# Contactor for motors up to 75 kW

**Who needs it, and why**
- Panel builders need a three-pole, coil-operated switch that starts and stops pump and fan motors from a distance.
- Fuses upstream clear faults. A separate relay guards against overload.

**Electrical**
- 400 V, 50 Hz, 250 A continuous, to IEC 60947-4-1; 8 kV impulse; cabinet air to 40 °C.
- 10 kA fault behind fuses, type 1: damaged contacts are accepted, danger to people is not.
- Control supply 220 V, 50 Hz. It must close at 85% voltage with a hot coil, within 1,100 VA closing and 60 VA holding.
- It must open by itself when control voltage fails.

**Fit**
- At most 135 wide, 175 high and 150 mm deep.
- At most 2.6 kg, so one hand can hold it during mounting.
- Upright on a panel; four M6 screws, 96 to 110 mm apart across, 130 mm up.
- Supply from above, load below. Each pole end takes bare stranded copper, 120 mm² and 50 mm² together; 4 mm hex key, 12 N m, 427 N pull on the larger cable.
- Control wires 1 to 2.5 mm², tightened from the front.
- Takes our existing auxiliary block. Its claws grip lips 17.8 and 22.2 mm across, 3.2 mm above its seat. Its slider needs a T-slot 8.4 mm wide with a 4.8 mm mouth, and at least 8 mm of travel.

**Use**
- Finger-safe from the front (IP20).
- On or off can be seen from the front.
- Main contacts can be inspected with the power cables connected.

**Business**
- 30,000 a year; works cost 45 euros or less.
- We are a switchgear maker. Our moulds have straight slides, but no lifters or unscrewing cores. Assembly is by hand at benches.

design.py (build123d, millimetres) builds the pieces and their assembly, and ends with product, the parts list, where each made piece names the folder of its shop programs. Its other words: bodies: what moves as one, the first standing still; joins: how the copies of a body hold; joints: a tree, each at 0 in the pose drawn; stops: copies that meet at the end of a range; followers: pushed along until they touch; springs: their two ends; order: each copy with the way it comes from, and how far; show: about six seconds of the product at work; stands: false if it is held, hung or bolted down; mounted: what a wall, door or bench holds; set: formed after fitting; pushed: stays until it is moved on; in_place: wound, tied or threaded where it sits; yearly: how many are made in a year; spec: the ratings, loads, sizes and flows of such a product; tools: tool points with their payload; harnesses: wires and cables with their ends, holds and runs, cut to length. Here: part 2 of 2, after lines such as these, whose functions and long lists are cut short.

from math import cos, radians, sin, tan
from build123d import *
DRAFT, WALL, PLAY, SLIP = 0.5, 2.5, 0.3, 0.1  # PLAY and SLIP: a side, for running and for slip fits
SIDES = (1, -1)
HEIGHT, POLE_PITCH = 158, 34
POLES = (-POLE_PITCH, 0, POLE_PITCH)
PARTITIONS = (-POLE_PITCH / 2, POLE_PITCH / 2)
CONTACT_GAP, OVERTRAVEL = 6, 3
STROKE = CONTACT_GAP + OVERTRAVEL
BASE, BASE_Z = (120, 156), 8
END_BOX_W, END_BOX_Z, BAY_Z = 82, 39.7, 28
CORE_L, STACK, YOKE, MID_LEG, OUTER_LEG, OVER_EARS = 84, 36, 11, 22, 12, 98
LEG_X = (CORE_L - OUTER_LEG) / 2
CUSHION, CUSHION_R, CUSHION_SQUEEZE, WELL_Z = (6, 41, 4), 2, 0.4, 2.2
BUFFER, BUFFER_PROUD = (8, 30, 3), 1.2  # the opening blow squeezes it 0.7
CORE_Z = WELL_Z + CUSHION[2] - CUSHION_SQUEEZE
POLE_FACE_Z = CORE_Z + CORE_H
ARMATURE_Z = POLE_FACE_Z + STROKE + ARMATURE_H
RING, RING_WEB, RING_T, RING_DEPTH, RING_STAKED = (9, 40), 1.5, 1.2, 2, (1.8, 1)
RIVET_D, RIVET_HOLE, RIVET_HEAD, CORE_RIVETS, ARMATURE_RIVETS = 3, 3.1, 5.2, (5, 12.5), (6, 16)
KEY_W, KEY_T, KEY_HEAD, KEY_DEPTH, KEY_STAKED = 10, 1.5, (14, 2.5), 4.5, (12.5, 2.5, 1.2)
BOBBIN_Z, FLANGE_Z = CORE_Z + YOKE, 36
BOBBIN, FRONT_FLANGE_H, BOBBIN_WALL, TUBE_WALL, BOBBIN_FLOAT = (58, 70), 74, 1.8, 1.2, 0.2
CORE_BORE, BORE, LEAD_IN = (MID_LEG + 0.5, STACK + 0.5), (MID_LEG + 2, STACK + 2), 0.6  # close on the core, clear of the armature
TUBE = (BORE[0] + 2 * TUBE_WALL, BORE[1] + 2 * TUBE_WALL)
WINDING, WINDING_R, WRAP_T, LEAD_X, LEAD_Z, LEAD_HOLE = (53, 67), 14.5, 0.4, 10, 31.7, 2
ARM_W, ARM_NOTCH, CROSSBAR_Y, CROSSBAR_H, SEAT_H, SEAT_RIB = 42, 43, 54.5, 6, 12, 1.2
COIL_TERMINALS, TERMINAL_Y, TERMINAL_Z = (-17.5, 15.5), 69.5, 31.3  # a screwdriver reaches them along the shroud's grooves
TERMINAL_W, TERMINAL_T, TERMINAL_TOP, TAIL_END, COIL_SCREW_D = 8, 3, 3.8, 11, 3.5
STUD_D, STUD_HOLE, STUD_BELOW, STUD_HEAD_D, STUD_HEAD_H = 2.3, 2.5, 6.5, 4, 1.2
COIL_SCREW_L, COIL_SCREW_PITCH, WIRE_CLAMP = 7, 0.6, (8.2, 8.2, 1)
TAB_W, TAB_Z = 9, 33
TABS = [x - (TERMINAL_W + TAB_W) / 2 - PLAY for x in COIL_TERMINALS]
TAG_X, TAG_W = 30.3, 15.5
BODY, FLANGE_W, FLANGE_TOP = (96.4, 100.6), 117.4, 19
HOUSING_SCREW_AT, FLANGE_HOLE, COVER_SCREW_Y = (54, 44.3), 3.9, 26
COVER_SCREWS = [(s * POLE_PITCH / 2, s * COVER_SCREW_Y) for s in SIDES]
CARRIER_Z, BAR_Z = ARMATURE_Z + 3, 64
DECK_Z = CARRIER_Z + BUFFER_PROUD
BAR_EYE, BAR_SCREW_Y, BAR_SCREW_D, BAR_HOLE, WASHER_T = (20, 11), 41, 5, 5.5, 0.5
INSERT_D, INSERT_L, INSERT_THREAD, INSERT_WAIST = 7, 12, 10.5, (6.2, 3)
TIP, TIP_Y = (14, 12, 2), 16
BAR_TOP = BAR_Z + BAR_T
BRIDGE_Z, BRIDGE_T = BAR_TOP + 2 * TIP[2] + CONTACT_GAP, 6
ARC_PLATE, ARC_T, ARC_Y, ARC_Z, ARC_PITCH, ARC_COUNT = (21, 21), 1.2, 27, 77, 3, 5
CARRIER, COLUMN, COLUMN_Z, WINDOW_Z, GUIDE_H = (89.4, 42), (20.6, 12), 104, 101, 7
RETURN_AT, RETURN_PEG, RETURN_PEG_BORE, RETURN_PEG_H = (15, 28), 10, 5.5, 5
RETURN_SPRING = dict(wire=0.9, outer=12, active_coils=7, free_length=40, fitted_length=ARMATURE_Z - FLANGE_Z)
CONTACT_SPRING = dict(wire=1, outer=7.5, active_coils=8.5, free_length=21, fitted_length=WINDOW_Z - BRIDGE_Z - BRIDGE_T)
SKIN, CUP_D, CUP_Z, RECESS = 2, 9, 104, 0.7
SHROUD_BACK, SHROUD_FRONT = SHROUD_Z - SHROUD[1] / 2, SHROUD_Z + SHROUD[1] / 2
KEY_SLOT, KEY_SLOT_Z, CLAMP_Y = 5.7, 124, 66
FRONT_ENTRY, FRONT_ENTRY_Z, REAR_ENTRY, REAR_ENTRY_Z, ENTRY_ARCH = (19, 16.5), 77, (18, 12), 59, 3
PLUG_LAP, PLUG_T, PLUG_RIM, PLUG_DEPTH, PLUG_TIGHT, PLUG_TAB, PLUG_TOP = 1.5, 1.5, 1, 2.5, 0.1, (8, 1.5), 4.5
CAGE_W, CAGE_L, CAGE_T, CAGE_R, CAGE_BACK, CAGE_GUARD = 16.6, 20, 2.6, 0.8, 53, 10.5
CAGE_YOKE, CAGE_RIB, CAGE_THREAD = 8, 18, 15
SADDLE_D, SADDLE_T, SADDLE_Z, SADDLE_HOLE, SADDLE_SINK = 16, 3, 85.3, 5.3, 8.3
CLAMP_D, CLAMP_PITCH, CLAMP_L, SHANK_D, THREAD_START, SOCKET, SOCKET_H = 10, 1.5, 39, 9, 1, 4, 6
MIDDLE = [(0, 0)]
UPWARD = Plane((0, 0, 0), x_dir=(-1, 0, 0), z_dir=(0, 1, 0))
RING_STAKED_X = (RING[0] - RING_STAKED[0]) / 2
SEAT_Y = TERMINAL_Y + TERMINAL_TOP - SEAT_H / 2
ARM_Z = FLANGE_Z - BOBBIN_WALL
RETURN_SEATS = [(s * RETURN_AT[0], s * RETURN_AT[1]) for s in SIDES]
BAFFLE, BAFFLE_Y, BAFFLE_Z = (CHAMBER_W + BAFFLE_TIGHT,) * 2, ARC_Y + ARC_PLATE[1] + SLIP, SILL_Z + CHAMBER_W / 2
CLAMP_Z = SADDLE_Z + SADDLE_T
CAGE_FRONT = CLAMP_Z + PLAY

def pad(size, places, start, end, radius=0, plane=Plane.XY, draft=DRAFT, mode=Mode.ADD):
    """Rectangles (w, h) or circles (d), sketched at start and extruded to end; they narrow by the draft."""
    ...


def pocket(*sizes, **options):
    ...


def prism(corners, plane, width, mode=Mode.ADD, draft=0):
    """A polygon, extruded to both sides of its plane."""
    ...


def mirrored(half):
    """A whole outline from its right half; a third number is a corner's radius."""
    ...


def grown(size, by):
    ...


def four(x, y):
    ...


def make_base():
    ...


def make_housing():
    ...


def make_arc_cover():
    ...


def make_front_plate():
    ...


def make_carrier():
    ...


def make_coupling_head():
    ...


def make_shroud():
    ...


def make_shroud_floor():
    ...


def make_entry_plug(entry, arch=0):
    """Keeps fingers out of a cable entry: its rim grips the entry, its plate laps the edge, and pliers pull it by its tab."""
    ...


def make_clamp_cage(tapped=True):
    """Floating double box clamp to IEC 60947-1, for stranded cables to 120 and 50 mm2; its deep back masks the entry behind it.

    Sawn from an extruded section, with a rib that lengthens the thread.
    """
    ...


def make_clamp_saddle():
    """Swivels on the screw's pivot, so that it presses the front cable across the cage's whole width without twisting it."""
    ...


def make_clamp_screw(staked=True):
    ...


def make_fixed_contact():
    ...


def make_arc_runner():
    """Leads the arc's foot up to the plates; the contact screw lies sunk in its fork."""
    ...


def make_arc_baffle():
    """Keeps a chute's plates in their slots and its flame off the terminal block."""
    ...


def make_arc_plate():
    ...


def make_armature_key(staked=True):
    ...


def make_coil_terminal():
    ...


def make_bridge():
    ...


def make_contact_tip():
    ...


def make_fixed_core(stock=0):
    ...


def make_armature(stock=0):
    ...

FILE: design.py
def make_shading_ring(staked=True):
    with BuildPart() as ring:
        pad(RING, MIDDLE, 0, RING_T, RING_WEB, draft=0)
        pocket(grown(RING, -RING_WEB), MIDDLE, 0, RING_T, 0.5, draft=0)
        if staked:
            pocket((RING[0], STACK), MIDDLE, RING_STAKED[1], RING_T, draft=0)
            pad((RING_STAKED[0], STACK), [(s * RING_STAKED_X, 0) for s in SIDES], 0, RING_STAKED[1], draft=0)
    return ring.part


def make_cushion():
    with BuildPart() as cushion:
        pad(CUSHION[:2], MIDDLE, 0, CUSHION[2], CUSHION_R, draft=0)
    return cushion.part


def make_buffer():
    with BuildPart() as buffer:
        pad(BUFFER[:2], MIDDLE, 0, BUFFER[2], CUSHION_R, draft=0)
    return buffer.part


def terminal_slots():
    """A seat for each coil terminal, open to the front, to the right and toward its lead."""
    size = grown((TERMINAL_W, TERMINAL_TOP + TAIL_END), SLIP)
    with BuildPart() as slots:
        pad(size, [(x, TERMINAL_Y + (TERMINAL_TOP - TAIL_END) / 2) for x in COIL_TERMINALS], ARM_Z, TERMINAL_Z, draft=0)
    return slots.part


def make_bobbin(staked=True):
    half, thin = BOBBIN[0] / 2, BOBBIN_WALL - 0.3
    with BuildPart() as bobbin:
        # Flanges and tube thin out to both sides, for the slides
        prism(mirrored([(half, BOBBIN_Z), (half, BOBBIN_Z + thin), (0, BOBBIN_Z + BOBBIN_WALL)]), Plane.XZ, BOBBIN[1])
        prism(mirrored([(0, ARM_Z), (half, FLANGE_Z - thin), (half, FLANGE_Z)]), Plane.XZ, FRONT_FLANGE_H)
        with BuildSketch(Plane.XY.offset(BOBBIN_Z)) as tube:
            x, y = TUBE[0] / 2, TUBE[1] / 2
            Polygon(*mirrored([(0, -y), (x, 0.15 - y), (x, y - 0.15), (0, y)]), align=None)
            fillet(tube.vertices().filter_by(lambda corner: abs(corner.X) > 1), TUBE_WALL)
        extrude(amount=FLANGE_Z - BOBBIN_Z)
        pocket(BORE, MIDDLE, FLANGE_Z, POLE_FACE_Z - 1)
        pocket(CORE_BORE, MIDDLE, POLE_FACE_Z - 1, BOBBIN_Z)
        chamfer(bobbin.faces().sort_by(Axis.Z)[-1].inner_wires()[0].edges(), LEAD_IN)
        pad(RETURN_PEG, RETURN_SEATS, FLANGE_Z, FLANGE_Z + RETURN_PEG_H)
        pocket(RETURN_PEG - 2 * TUBE_WALL, RETURN_SEATS, FLANGE_Z + RETURN_PEG_H, FLANGE_Z)
        # An arm carries the terminal seats and the rating tag up into the base's bays
        left, right, low = TABS[0] - TAB_W / 2, TAG_X + TAG_W / 2, FRONT_FLANGE_H / 2
        pad((ARM_W, CROSSBAR_Y - low), [(0, (low + CROSSBAR_Y) / 2)], ARM_Z, FLANGE_Z, draft=0)
        pad((right - left, CROSSBAR_H), [((left + right) / 2, CROSSBAR_Y)], ARM_Z, FLANGE_Z, draft=0)
        top = BASE[1] / 2 + PLAY
        for x, width, back in [(x, TAB_W, TAB_Z) for x in TABS] + [(TAG_X, TAG_W, BAY_Z + PLAY)]:
            for end in (back, END_BOX_Z):
                pad((width, top - CROSSBAR_Y), [(x, (top + CROSSBAR_Y) / 2)], ARM_Z, end)
            hollow = grown((width, top - CROSSBAR_Y), -BOBBIN_WALL)
            pocket(hollow, [(x, (top + CROSSBAR_Y) / 2)], END_BOX_Z, FLANGE_Z)
            pocket(hollow, [(x, (top + CROSSBAR_Y) / 2)], back, ARM_Z)
        # The seats bear on the bays' floor under a screwdriver; a heat-staked stud keeps each terminal
        pad((TERMINAL_W + SEAT_RIB, SEAT_H + 2 * SEAT_RIB), [(x - SEAT_RIB / 2, SEAT_Y) for x in COIL_TERMINALS], ARM_Z, BAY_Z + PLAY)
        add(terminal_slots(), mode=Mode.SUBTRACT)
        pocket(COIL_SCREW_D + 2 * PLAY, [(x, TERMINAL_Y) for x in COIL_TERMINALS], BAY_Z, TERMINAL_Z)
        studs, face = [(x, TERMINAL_Y - STUD_BELOW) for x in COIL_TERMINALS], TERMINAL_Z + TERMINAL_T
        pad(STUD_D, studs, TERMINAL_Z, face, draft=0)
        if staked:
            pad(STUD_HEAD_D, studs, face, face + STUD_HEAD_H)
        else:
            pad(STUD_D, studs, face, face + STUD_HEAD_H * (STUD_HEAD_D / STUD_D) ** 2)
    return bobbin.part


def make_winding():
    with BuildPart() as winding:
        pad(WINDING, MIDDLE, BOBBIN_Z + BOBBIN_WALL, ARM_Z, WINDING_R, draft=0)
        pocket(TUBE, MIDDLE, BOBBIN_Z, FLANGE_Z, TUBE_WALL, draft=0)
    return winding.part


def make_coil_wrap():
    """Three turns of glass cloth tape, which anchor the leads that come through them."""
    with BuildPart() as wrap:
        pad(grown(WINDING, WRAP_T), MIDDLE, BOBBIN_Z + BOBBIN_WALL, ARM_Z, WINDING_R + WRAP_T, draft=0)
        pocket(WINDING, MIDDLE, BOBBIN_Z, FLANGE_Z, WINDING_R, draft=0)
        pocket(LEAD_HOLE, [(s * LEAD_X, LEAD_Z) for s in SIDES], 0, BOBBIN[1] / 2, plane=UPWARD, draft=0)
    return wrap.part


def make_spring(sizes):
    with BuildPart() as spring:
        pad(sizes["outer"], MIDDLE, 0, sizes["fitted_length"], draft=0)
        Hole(sizes["outer"] / 2 - sizes["wire"])
    return spring.part


def make_pan_screw(d, length, head_d, head_h):
    with BuildPart() as screw:
        pad(head_d, MIDDLE, 0, head_h, draft=0)
        fillet(screw.edges().sort_by(Axis.Z)[-1], head_h / 2)
        pad(d, MIDDLE, 0, -length, draft=0)
        for cross in ((d, d / 4), (d / 4, d)):
            pocket(cross, MIDDLE, head_h, head_h / 2, draft=10)
    return screw.part


def make_contact_screw():
    with BuildPart() as screw:
        pad(9.5, MIDDLE, 0, 0.4, draft=0)
        pad(9.5, MIDDLE, 0.4, 2.75, draft=48)
        pad(BAR_SCREW_D, MIDDLE, 0, -14, draft=0)
        with BuildSketch(Plane.XY.offset(2.75)):
            RegularPolygon(1.5, 6, major_radius=False)
        extrude(amount=-2, mode=Mode.SUBTRACT)
    return screw.part


def make_insert(tapped=True):
    land = (INSERT_L - INSERT_WAIST[1]) / 2
    with BuildPart() as insert:
        pad(INSERT_WAIST[0], MIDDLE, 0, -INSERT_L, draft=0)
        for top in (0, land - INSERT_L):
            pad(INSERT_D, MIDDLE, top, top - land, draft=0)
        if tapped:
            pocket(BAR_SCREW_D, MIDDLE, 0, -INSERT_THREAD, draft=0)
    return insert.part


def make_spring_washer():
    with BuildPart() as washer:
        pad(10, MIDDLE, 0, WASHER_T, draft=0)
        Hole(5.3 / 2)
    return washer.part


def make_wire_clamp():
    with BuildPart() as clamp:
        pad(WIRE_CLAMP[:2], MIDDLE, 0, WIRE_CLAMP[2], 0.5, draft=0)
        Hole(COIL_SCREW_D / 2 + SLIP)
    return clamp.part


def make_rivet(flush=False):
    height, draft = ((RIVET_D - RIVET_HEAD) / 2, 45) if flush else (1.8, 25)
    with BuildPart() as rivet:
        pad(RIVET_D, MIDDLE, 0, -STACK, draft=0)
        pad(RIVET_HEAD, MIDDLE, 0, height, draft=draft)
        pad(RIVET_HEAD, MIDDLE, -STACK, -STACK - height, draft=draft)
    return rivet.part


POSE = Pos(0, 0, HEIGHT / 2 + PLUG_TOP) * Rot(90, 0, 0)  # the lower plugs' tabs reach down to 0
ENDS = [POSE, POSE * Rot(0, 0, 180)]  # line side, load side
WAYS = [POSE * Pos(x, 0, 0) * Rot(0, 0, turn) for turn in (0, 180) for x in POLES]  # L1, L2, L3, T1, T2, T3
COIL_WAYS = [POSE * Pos(x, TERMINAL_Y, TERMINAL_Z) for x in COIL_TERMINALS]  # A1, A2
RIVET_LEVELS = [CORE_Z + z for z in CORE_RIVETS] + [ARMATURE_Z - z for z in ARMATURE_RIVETS]

if __name__ == "__main__":
    shroud, floor, cage, clamp_screw = make_shroud(), make_shroud_floor(), make_clamp_cage(), make_clamp_screw()
    bar, runner, bridge, tip, arc_plate = make_fixed_contact(), make_arc_runner(), make_bridge(), make_contact_tip(), make_arc_plate()
    ring, cushion, buffer, rivet, flush_rivet = make_shading_ring(), make_cushion(), make_buffer(), make_rivet(), make_rivet(flush=True)
    terminal, wire_clamp, saddle, baffle = make_coil_terminal(), make_wire_clamp(), make_clamp_saddle(), make_arc_baffle()
    return_spring, contact_spring = make_spring(RETURN_SPRING), make_spring(CONTACT_SPRING)
    housing_screw, cover_screw = make_pan_screw(3.5, 13, 6.6, 2.9), make_pan_screw(4.2, 38, 8, 3.5)
    insert, washer, contact_screw = make_insert(), make_spring_washer(), make_contact_screw()
    coil_screw = make_pan_screw(COIL_SCREW_D, COIL_SCREW_L, 6.6, 2.5)
    front_plug, rear_plug = make_entry_plug(FRONT_ENTRY), make_entry_plug(REAR_ENTRY, ENTRY_ARCH)
    assembly = Compound(children=[
        POSE * make_base(),  # Base-1
        POSE * make_housing(),  # Housing-1
        POSE * make_arc_cover(),  # Arc cover-1
        POSE * make_front_plate(),  # Front plate-1
        POSE * make_carrier(),  # Carrier-1
        POSE * make_coupling_head(),  # Coupling head-1
        POSE * make_bobbin(),  # Bobbin-1
        POSE * make_winding(),  # Winding-1
        POSE * make_coil_wrap(),  # Coil wrap-1
        POSE * Pos(0, 0, CORE_Z) * make_fixed_core(),  # Fixed core-1
        POSE * Pos(0, 0, ARMATURE_Z) * Rot(0, 180, 0) * make_armature(),  # Armature-1
        POSE * Pos(0, 0, ARMATURE_Z - KEY_DEPTH - KEY_T / 2) * make_armature_key(),  # Armature key-1
        *[end * Pos(LEG_X, STACK / 2, z) * Rot(-90, 0, 0) * rivet for z in RIVET_LEVELS for end in ENDS],  # Rivet
        *[POSE * Pos(0, STACK / 2, z) * Rot(-90, 0, 0) * flush_rivet for z in RIVET_LEVELS[1::2]],  # Flush rivet
        *[end * Pos(LEG_X, 0, POLE_FACE_Z - RING_DEPTH) * ring for end in ENDS],  # Shading ring
        *[end * Pos(LEG_X, 0, WELL_Z) * cushion for end in ENDS],  # Cushion
        *[end * Pos(PARTITIONS[1], 0, CARRIER_Z) * buffer for end in ENDS],  # Buffer
        *[end * Pos(*RETURN_AT, FLANGE_Z) * return_spring for end in ENDS],  # Return spring
        *[way * terminal for way in COIL_WAYS],  # Coil terminal
        *[way * Pos(0, 0, TERMINAL_T) * wire_clamp for way in COIL_WAYS],  # Wire clamp
        *[way * Pos(0, 0, TERMINAL_T + WIRE_CLAMP[2]) * coil_screw for way in COIL_WAYS],  # Coil screw
        *[way * Pos(0, BAR_SCREW_Y, BAR_Z) * insert for way in WAYS],  # Insert
        *[way * Pos(0, 0, BAR_Z) * bar for way in WAYS],  # Fixed contact
        *[way * Pos(0, TIP_Y, BAR_TOP) * tip for way in WAYS],  # Contact tip
        *[way * Pos(0, TIP_Y, BRIDGE_Z) * Rot(0, 180, 0) * tip for way in WAYS],  # Contact tip
        *[way * Pos(0, 0, BAR_TOP) * runner for way in WAYS],  # Arc runner
        *[way * Pos(0, BAR_SCREW_Y, BAR_TOP) * washer for way in WAYS],  # Spring washer
        *[way * Pos(0, BAR_SCREW_Y, BAR_TOP + WASHER_T) * contact_screw for way in WAYS],  # Contact screw
        *[way * Pos(0, 0, BRIDGE_Z) * bridge for way in WAYS[:3]],  # Bridge
        *[way * Pos(0, 0, BRIDGE_Z + BRIDGE_T) * contact_spring for way in WAYS[:3]],  # Contact spring
        *[way * Pos(0, ARC_Y, ARC_Z + k * ARC_PITCH) * arc_plate for way in WAYS for k in range(ARC_COUNT)],  # Arc plate
        *[way * Pos(0, BAFFLE_Y, BAFFLE_Z) * Rot(-90, 0, 0) * baffle for way in WAYS],  # Arc baffle
        *[end * shroud for end in ENDS],  # Shroud
        *[end * floor for end in ENDS],  # Shroud floor
        *[way * Pos(0, HEIGHT / 2, FRONT_ENTRY_Z) * front_plug for way in WAYS],  # Front plug
        *[way * Pos(0, HEIGHT / 2, REAR_ENTRY_Z) * rear_plug for way in WAYS],  # Rear plug
        *[way * Pos(0, CLAMP_Y, 0) * cage for way in WAYS],  # Clamp cage
        *[way * Pos(0, CLAMP_Y, CLAMP_Z) * Rot(0, 180, 0) * saddle for way in WAYS],  # Clamp saddle
        *[way * Pos(0, CLAMP_Y, CLAMP_Z) * clamp_screw for way in WAYS],  # Clamp screw
        *[POSE * Pos(x, y, FLANGE_TOP) * housing_screw for x, y in four(*HOUSING_SCREW_AT)],  # Housing screw
        *[POSE * Pos(x, y, CUP_Z) * cover_screw for x, y in COVER_SCREWS],  # Cover screw
    ])


def upright(x, y, z):
    return [x, -z, y + HEIGHT / 2 + PLUG_TOP]


def copies(name, first, last):
    return [f"{name}-{n}" for n in range(first, last + 1)]


def made(name, material, finish, **more):
    return {name: {"folder": name.lower().replace(" ", "_"), "material": material, "finish": finish, **more}}


def put(names, way, travel):
    return {"put": names, "from": way, "travel": travel}


def group(name, first, *steps):
    return {"group": name, "steps": [{"put": [first]}, *steps]}


def thread(male, d, pitch, start, end):
    return [{"male": male, "d": d, "pitch": pitch, "from": [0, 0, start], "to": [0, 0, end]}]


def coil_lead(n, x, length):
    """A lead from one end of the winding, soldered to the tail of terminal A1 or A2."""
    tail = upright(COIL_TERMINALS[n - 1], TERMINAL_Y - TAIL_END, TERMINAL_Z + 0.5)
    return {"name": f"Coil lead A{n}", "after": f"Coil terminal-{n}",
            "ends": {"coil": {"on": "Winding-1", "by": "lead", "at": upright(x, WINDING[1] / 2, LEAD_Z), "out": UP},
                     "tail": {"on": f"Coil terminal-{n}", "by": "solder", "at": tail, "out": DOWN}},
            "runs": [["coil", length, "tail"]],
            "wires": [[f"A{n}", "coil.1", "tail.1", "AWG24 PTFE red", 0.2]]}


FRONT, BACK, UP, DOWN = [0, -1, 0], [0, 1, 0], [0, 0, 1], [0, 0, -1]
GREY, BLACK, BLUE, WHITE = "#4d565f plastic", "#2a3133 plastic", "#1f3d63 plastic", "#f6efe9 plastic"
THREE, SIX = range(1, 4), range(1, 7)
CAGE_TRAVEL = BAR_Z - CAGE_BACK - 0.22 * CAGE_R  # the bar's edges meet the window's fillets
SADDLE_TRAVEL = SADDLE_Z - BAR_TOP + CAGE_TRAVEL  # until both openings are shut
CLAMP_TURN = 360 * SADDLE_TRAVEL / CLAMP_PITCH

product = {
    "name": "Three-pole AC contactor",
    "yearly": 30000,
    "pieces": {
        **made("Base", "PA6-GF30 V0", GREY),
        **made("Housing", "BMC", BLACK),
        **made("Arc cover", "BMC", BLACK),
        **made("Front plate", "PA6 V0", WHITE),
        **made("Carrier", "BMC", BLUE),
        **made("Coupling head", "PA6-GF30 V0", BLUE),
        **made("Shroud", "PA6-GF30 V0", GREY),
        **made("Shroud floor", "PA6-GF30 V0", GREY),
        **made("Front plug", "PA6 V0", WHITE),
        **made("Rear plug", "PA6 V0", WHITE),
        **made("Bobbin", "PBT-GF30 V0", WHITE, set=True),
        **made("Winding", "copper winding", "copper"),
        **made("Coil wrap", "insulation winding", WHITE),
        **made("Fixed core", "electrical steel M400-50A", "steel"),
        **made("Armature", "electrical steel M400-50A", "steel"),
        **made("Armature key", "steel DC01", "zinc steel", set=True),
        **made("Shading ring", "copper ETP", "copper", set=True),
        **made("Cushion", "rubber HNBR", "black rubber"),
        **made("Buffer", "rubber NBR", "black rubber"),  # a high-damping compound, 15% rebound
        **made("Return spring", "spring steel", "steel"),
        **made("Contact spring", "spring steel", "steel"),
        **made("Coil terminal", "brass C260", "tin"),
        **made("Fixed contact", "copper ETP", "silver"),
        **made("Bridge", "copper ETP", "silver"),
        **made("Contact tip", "silver contact AgSnO2", "silver"),
        **made("Arc runner", "steel DC01", "silver"),
        **made("Arc plate", "steel DC01", "zinc steel"),
        **made("Arc baffle", "vulcanised fibre", "#8a3b2e plastic"),
        **made("Clamp cage", "aluminium 6082-T6", "tin", threads=thread(False, CLAMP_D, CLAMP_PITCH, CAGE_FRONT, CAGE_FRONT + CAGE_THREAD)),
        **made("Clamp saddle", "steel C45", "zinc steel"),
        **made("Clamp screw", "cold-heading steel C10C", "blackened steel", set=True,
               threads=thread(True, CLAMP_D, CLAMP_PITCH, THREAD_START, CLAMP_L)),
        "Rivet": {"bought": f"RIVET {RIVET_D}x{STACK}"},
        "Flush rivet": {"bought": "countersunk rivet 3 x 40, DIN 661", "finish": "steel", "material": "steel", "grams": 2, "set": True},
        "Insert": {"bought": "knurled blind brass insert M5 x 12, for moulding in", "finish": "brass", "material": "brass", "grams": 2,
                   "threads": thread(False, BAR_SCREW_D, 0.8, 0, -INSERT_THREAD)},
        "Spring washer": {"bought": "DIN137 M5"},
        "Contact screw": {"bought": "ISO7380 M5x14"},
        # Run home; the clamp is captive on its screw and lifts 2.8 with it between the bay's walls, for two wires to 2.5 mm2
        "Wire clamp": {"bought": "square wire clamp washer for M3.5", "finish": "zinc steel", "material": "steel", "grams": 0.4},
        "Coil screw": {"bought": "pan head terminal screw M3.5 x 7", "finish": "zinc steel", "material": "steel", "grams": 1,
                       "threads": thread(True, COIL_SCREW_D, COIL_SCREW_PITCH, 0, -COIL_SCREW_L)},
        "Housing screw": {"bought": "TAPPING 3.5x13"},
        "Cover screw": {"bought": "TAPPING 4.2x38"},
    },
    "bodies": {
        "frame": ["Base-1"],
        "carrier": ["Carrier-1", "Coupling head-1", "Armature-1", "Armature key-1", *copies("Rivet", 5, 8), "Flush rivet-2"],
        **{f"bridge {n}": [f"Bridge-{n}", f"Contact tip-{n + 6}", f"Contact tip-{n + 9}"] for n in THREE},
        **{f"cage {n}": [f"Clamp cage-{n}"] for n in SIX},
        **{f"screw {n}": [f"Clamp screw-{n}", f"Clamp saddle-{n}"] for n in SIX},
    },
    "joints": [
        {"name": "close", "type": "slide", "on": "frame", "moves": "carrier", "at": upright(0, 0, DECK_Z), "axis": BACK,
         "range": [0, STROKE]},
        *[{"name": f"overtravel {n}", "type": "slide", "on": "carrier", "moves": f"bridge {n}",
           "at": upright(x, 0, BRIDGE_Z), "axis": FRONT, "range": [0, OVERTRAVEL]} for n, x in zip(THREE, POLES)],
        # The saddle presses the front cable on the bar and so draws the cage up against the rear one
        *[{"name": f"draw {n}", "type": "slide", "on": "frame", "moves": f"cage {n}", "axis": FRONT,
           "at": (way * Pos(0, CLAMP_Y, CLAMP_Z)).position, "range": [0, CAGE_TRAVEL]} for n, way in zip(SIX, WAYS)],
        *[{"name": f"tighten {n}", "type": "screw", "on": f"cage {n}", "moves": f"screw {n}", "axis": BACK, "pitch": CLAMP_PITCH,
           "at": (way * Pos(0, CLAMP_Y, CLAMP_Z)).position, "range": [0, CLAMP_TURN]} for n, way in zip(SIX, WAYS)],
    ],
    "stops": [
        {"joint": "close", "at": 0, "between": ["Carrier-1", "Buffer-1"]},
        {"joint": "close", "at": STROKE, "between": ["Armature-1", "Fixed core-1"]},
        *[{"joint": f"overtravel {n}", "at": 0, "between": [f"Bridge-{n}", "Carrier-1"]} for n in THREE],
        *[{"joint": f"draw {n}", "at": 0, "between": [f"Clamp cage-{n}", f"Shroud-{(n + 2) // 3}"]} for n in SIX],
        *[{"joint": f"draw {n}", "at": CAGE_TRAVEL, "between": [f"Clamp cage-{n}", f"Fixed contact-{n}"]} for n in SIX],
    ],
    "followers": [
        *[{"joint": f"overtravel {n}", "between": [f"Contact tip-{n + 6}", f"Contact tip-{n}"], "toward": -1} for n in THREE],
        # Backing out, the screw meets the ribs of its cell and pushes the cage home again
        *[{"joint": f"draw {n}", "between": [f"Clamp saddle-{n}", f"Fixed contact-{n}"], "pushed": True} for n in SIX],
    ],
    "springs": [
        *[{"copy": f"Return spring-{n}", "from": ["frame", upright(x, y, FLANGE_Z)],
           "to": ["carrier", upright(x, y, ARMATURE_Z)]} for n, (x, y) in enumerate(RETURN_SEATS, 1)],
        *[{"copy": f"Contact spring-{n}", "from": [f"bridge {n}", upright(x, 0, BRIDGE_Z + BRIDGE_T)],
           "to": ["carrier", upright(x, 0, WINDOW_Z)]} for n, x in zip(THREE, POLES)],
    ],
    "joins": [
        *[["Housing-1", f"Insert-{n}", "overmould"] for n in SIX],
        # Hard soldered with silver filler: the runners, and the tips by their fine-silver backs
        *[[f"Arc runner-{n}", f"Fixed contact-{n}", "solder"] for n in SIX],
        *[[f"Contact tip-{n}", f"Fixed contact-{n}", "solder"] for n in SIX],
        *[[f"Contact tip-{n + k}", f"Bridge-{n}", "solder"] for n in THREE for k in (6, 9)],
        *[[f"Shading ring-{n}", "Fixed core-1", "stake"] for n in (1, 2)],
        *[[f"Clamp screw-{n}", f"Clamp saddle-{n}", "stake"] for n in SIX],  # loosely: the saddle swivels
        *[["Bobbin-1", f"Coil terminal-{n}", "stake"] for n in (1, 2)],  # by heat
        *[[f"Shroud floor-{n}", f"Shroud-{n}", "weld"] for n in (1, 2)],  # ultrasonic
        *[[f"Shroud floor-{n}", "Housing-1", "snap"] for n in (1, 2)],
        *[[f"{entry} plug-{n}", f"Shroud-{(n + 2) // 3}", "press"] for entry in ("Front", "Rear") for n in SIX],
        *[[f"Arc baffle-{n}", "Arc cover-1", "press"] for n in SIX],
        *[[f"Buffer-{n}", "Housing-1", "glue"] for n in (1, 2)],
        ["Winding-1", "Bobbin-1", "glue"], ["Coil wrap-1", "Winding-1", "glue"],  # impregnating varnish
        ["Coupling head-1", "Carrier-1", "snap"],
        ["Armature key-1", "Carrier-1", "stake"],
    ],
    "harnesses": [coil_lead(1, -LEAD_X, 27), coil_lead(2, LEAD_X, 26.5)],
    "order": [
        *[group(f"contact {n}", f"Fixed contact-{n}", put([f"Contact tip-{n}", f"Arc runner-{n}"], FRONT, 10)) for n in SIX],
        *[group(f"moving contact {n}", f"Bridge-{n}", put([f"Contact tip-{n + 6}", f"Contact tip-{n + 9}"], BACK, 10)) for n in THREE],
        group("core", "Fixed core-1", put([*copies("Rivet", 1, 4), "Flush rivet-1"], UP, 45), put(copies("Shading ring", 1, 2), FRONT, 10)),
        group("armature", "Armature-1", put([*copies("Rivet", 5, 8), "Flush rivet-2"], UP, 45)),
        group("coil", "Bobbin-1", {"put": ["Winding-1"], "in_place": "wound"}, {"put": ["Coil wrap-1"], "in_place": "wound"},
              put(copies("Coil terminal", 1, 2), FRONT, 15), put(copies("Wire clamp", 1, 2), FRONT, 10),
              put(copies("Coil screw", 1, 2), FRONT, 15)),
        group("slide", "Carrier-1", put(["@armature"], BACK, 20), put(["Armature key-1"], UP, 65)),
        group("switch", "Housing-1", put(copies("Insert", 1, 6), FRONT, 50), put(copies("Buffer", 1, 2), BACK, 55),
              put(["@slide"], BACK, 105), put([f"@contact {n}" for n in SIX], FRONT, 50),
              put(copies("Spring washer", 1, 6), FRONT, 50), put(copies("Contact screw", 1, 6), FRONT, 60),
              *[{"put": [f"@moving contact {n}"], "path": [[0, -GUIDE_H - TIP[2] - PLAY, 0], [0, 0, 90]]} for n in THREE],
              put(copies("Contact spring", 1, 3), UP, 60),  # squeezed to pass their pegs
              put(["Coupling head-1"], UP, 60)),
        group("arc chamber", "Arc cover-1",
              put(copies("Arc plate", 1, 3 * ARC_COUNT), UP, 30), put(copies("Arc baffle", 1, 3), UP, 10),
              put(copies("Arc plate", 3 * ARC_COUNT + 1, 6 * ARC_COUNT), DOWN, 30), put(copies("Arc baffle", 4, 6), DOWN, 10)),
        # The screw is run in through its saddle, and its pivot is flared on an anvil laid in the cage
        *[group(f"clamp {n}", f"Clamp cage-{n}", put([f"Clamp saddle-{n}"], UP, 25), put([f"Clamp screw-{n}"], FRONT, 25)) for n in SIX],
        *[group(f"terminal block {n}", f"Shroud-{n}", put([f"@clamp {3 * n - k}" for k in range(3)], way, 30),
                put([f"Shroud floor-{n}"], way, 15),
                put(copies("Front plug", 3 * n - 2, 3 * n) + copies("Rear plug", 3 * n - 2, 3 * n), out, 15))
          for n, way, out in ((1, DOWN, UP), (2, UP, DOWN))],
        {"put": ["Base-1"]},
        put(copies("Cushion", 1, 2), FRONT, 45),
        put(["@core"], FRONT, 45),
        put(["@coil"], FRONT, 45),
        put(copies("Return spring", 1, 2), FRONT, 20),
        put(["@switch"], FRONT, 60),
        put(copies("Housing screw", 1, 4), FRONT, 20),
        put(["@arc chamber"], FRONT, 60),
        put(["Front plate-1"], FRONT, 25),
        put(copies("Cover screw", 1, 2), FRONT, 55),
        put(["@terminal block 1"], UP, 45),
        put(["@terminal block 2"], DOWN, 45),
    ],
    "show": [
        {"move": {"close": STROKE}, "seconds": 1}, {"move": {"close": STROKE}, "seconds": 1},
        {"move": {"close": 0}, "seconds": 1}, {"move": {"close": STROKE}, "seconds": 0.5},
        {"move": {"close": STROKE}, "seconds": 1.5}, {"move": {"close": 0}, "seconds": 1},
    ],
    "stands": False,
    "mounted": ["Base-1"],
    "spec": {
        "size": [BASE[0], SHROUD_FRONT, HEIGHT + 2 * PLUG_TOP], "grams": 2900,
        # Main poles: thermal current, and conditional fault current behind fuses (IEC 60947-4-1 type 1); the coil takes 220 V
        "volts": 400, "amps": 250, "hz": 50, "ka": 10, "bil_kv": 8,
        "watts_lost": 68, "cooling": "AN",  # poles 54, magnet 14
        "ip": 20,  # from the front; a plug shuts each cable entry that has no cable
        "mates": [["Base-1", "panel slots 96 to 110 x 130"], ["Clamp cage-1", "IEC 60947-1 box terminal"],
                  ["Clamp cage-4", "IEC 60947-1 box terminal"], ["Front plate-1", "auxiliary block hooks"]],
        "work": [{"drive": "close", "by": "motor", "out": "overtravel 2", "travel": OVERTRAVEL, "rated": 185}],
        "loads": [{"on": "Fixed contact-1", "newtons": 427, "way": UP, "at": upright(POLES[0], CLAMP_Y, BAR_TOP)},  # pull-out test, 120 mm2
                  {"joint": "tighten 1", "newton_metres": 12}],
        "swap": {"pull": FRONT, "grip": "Housing-1", "release": "four panel screws", "live": False, "tools": True},
    },
}
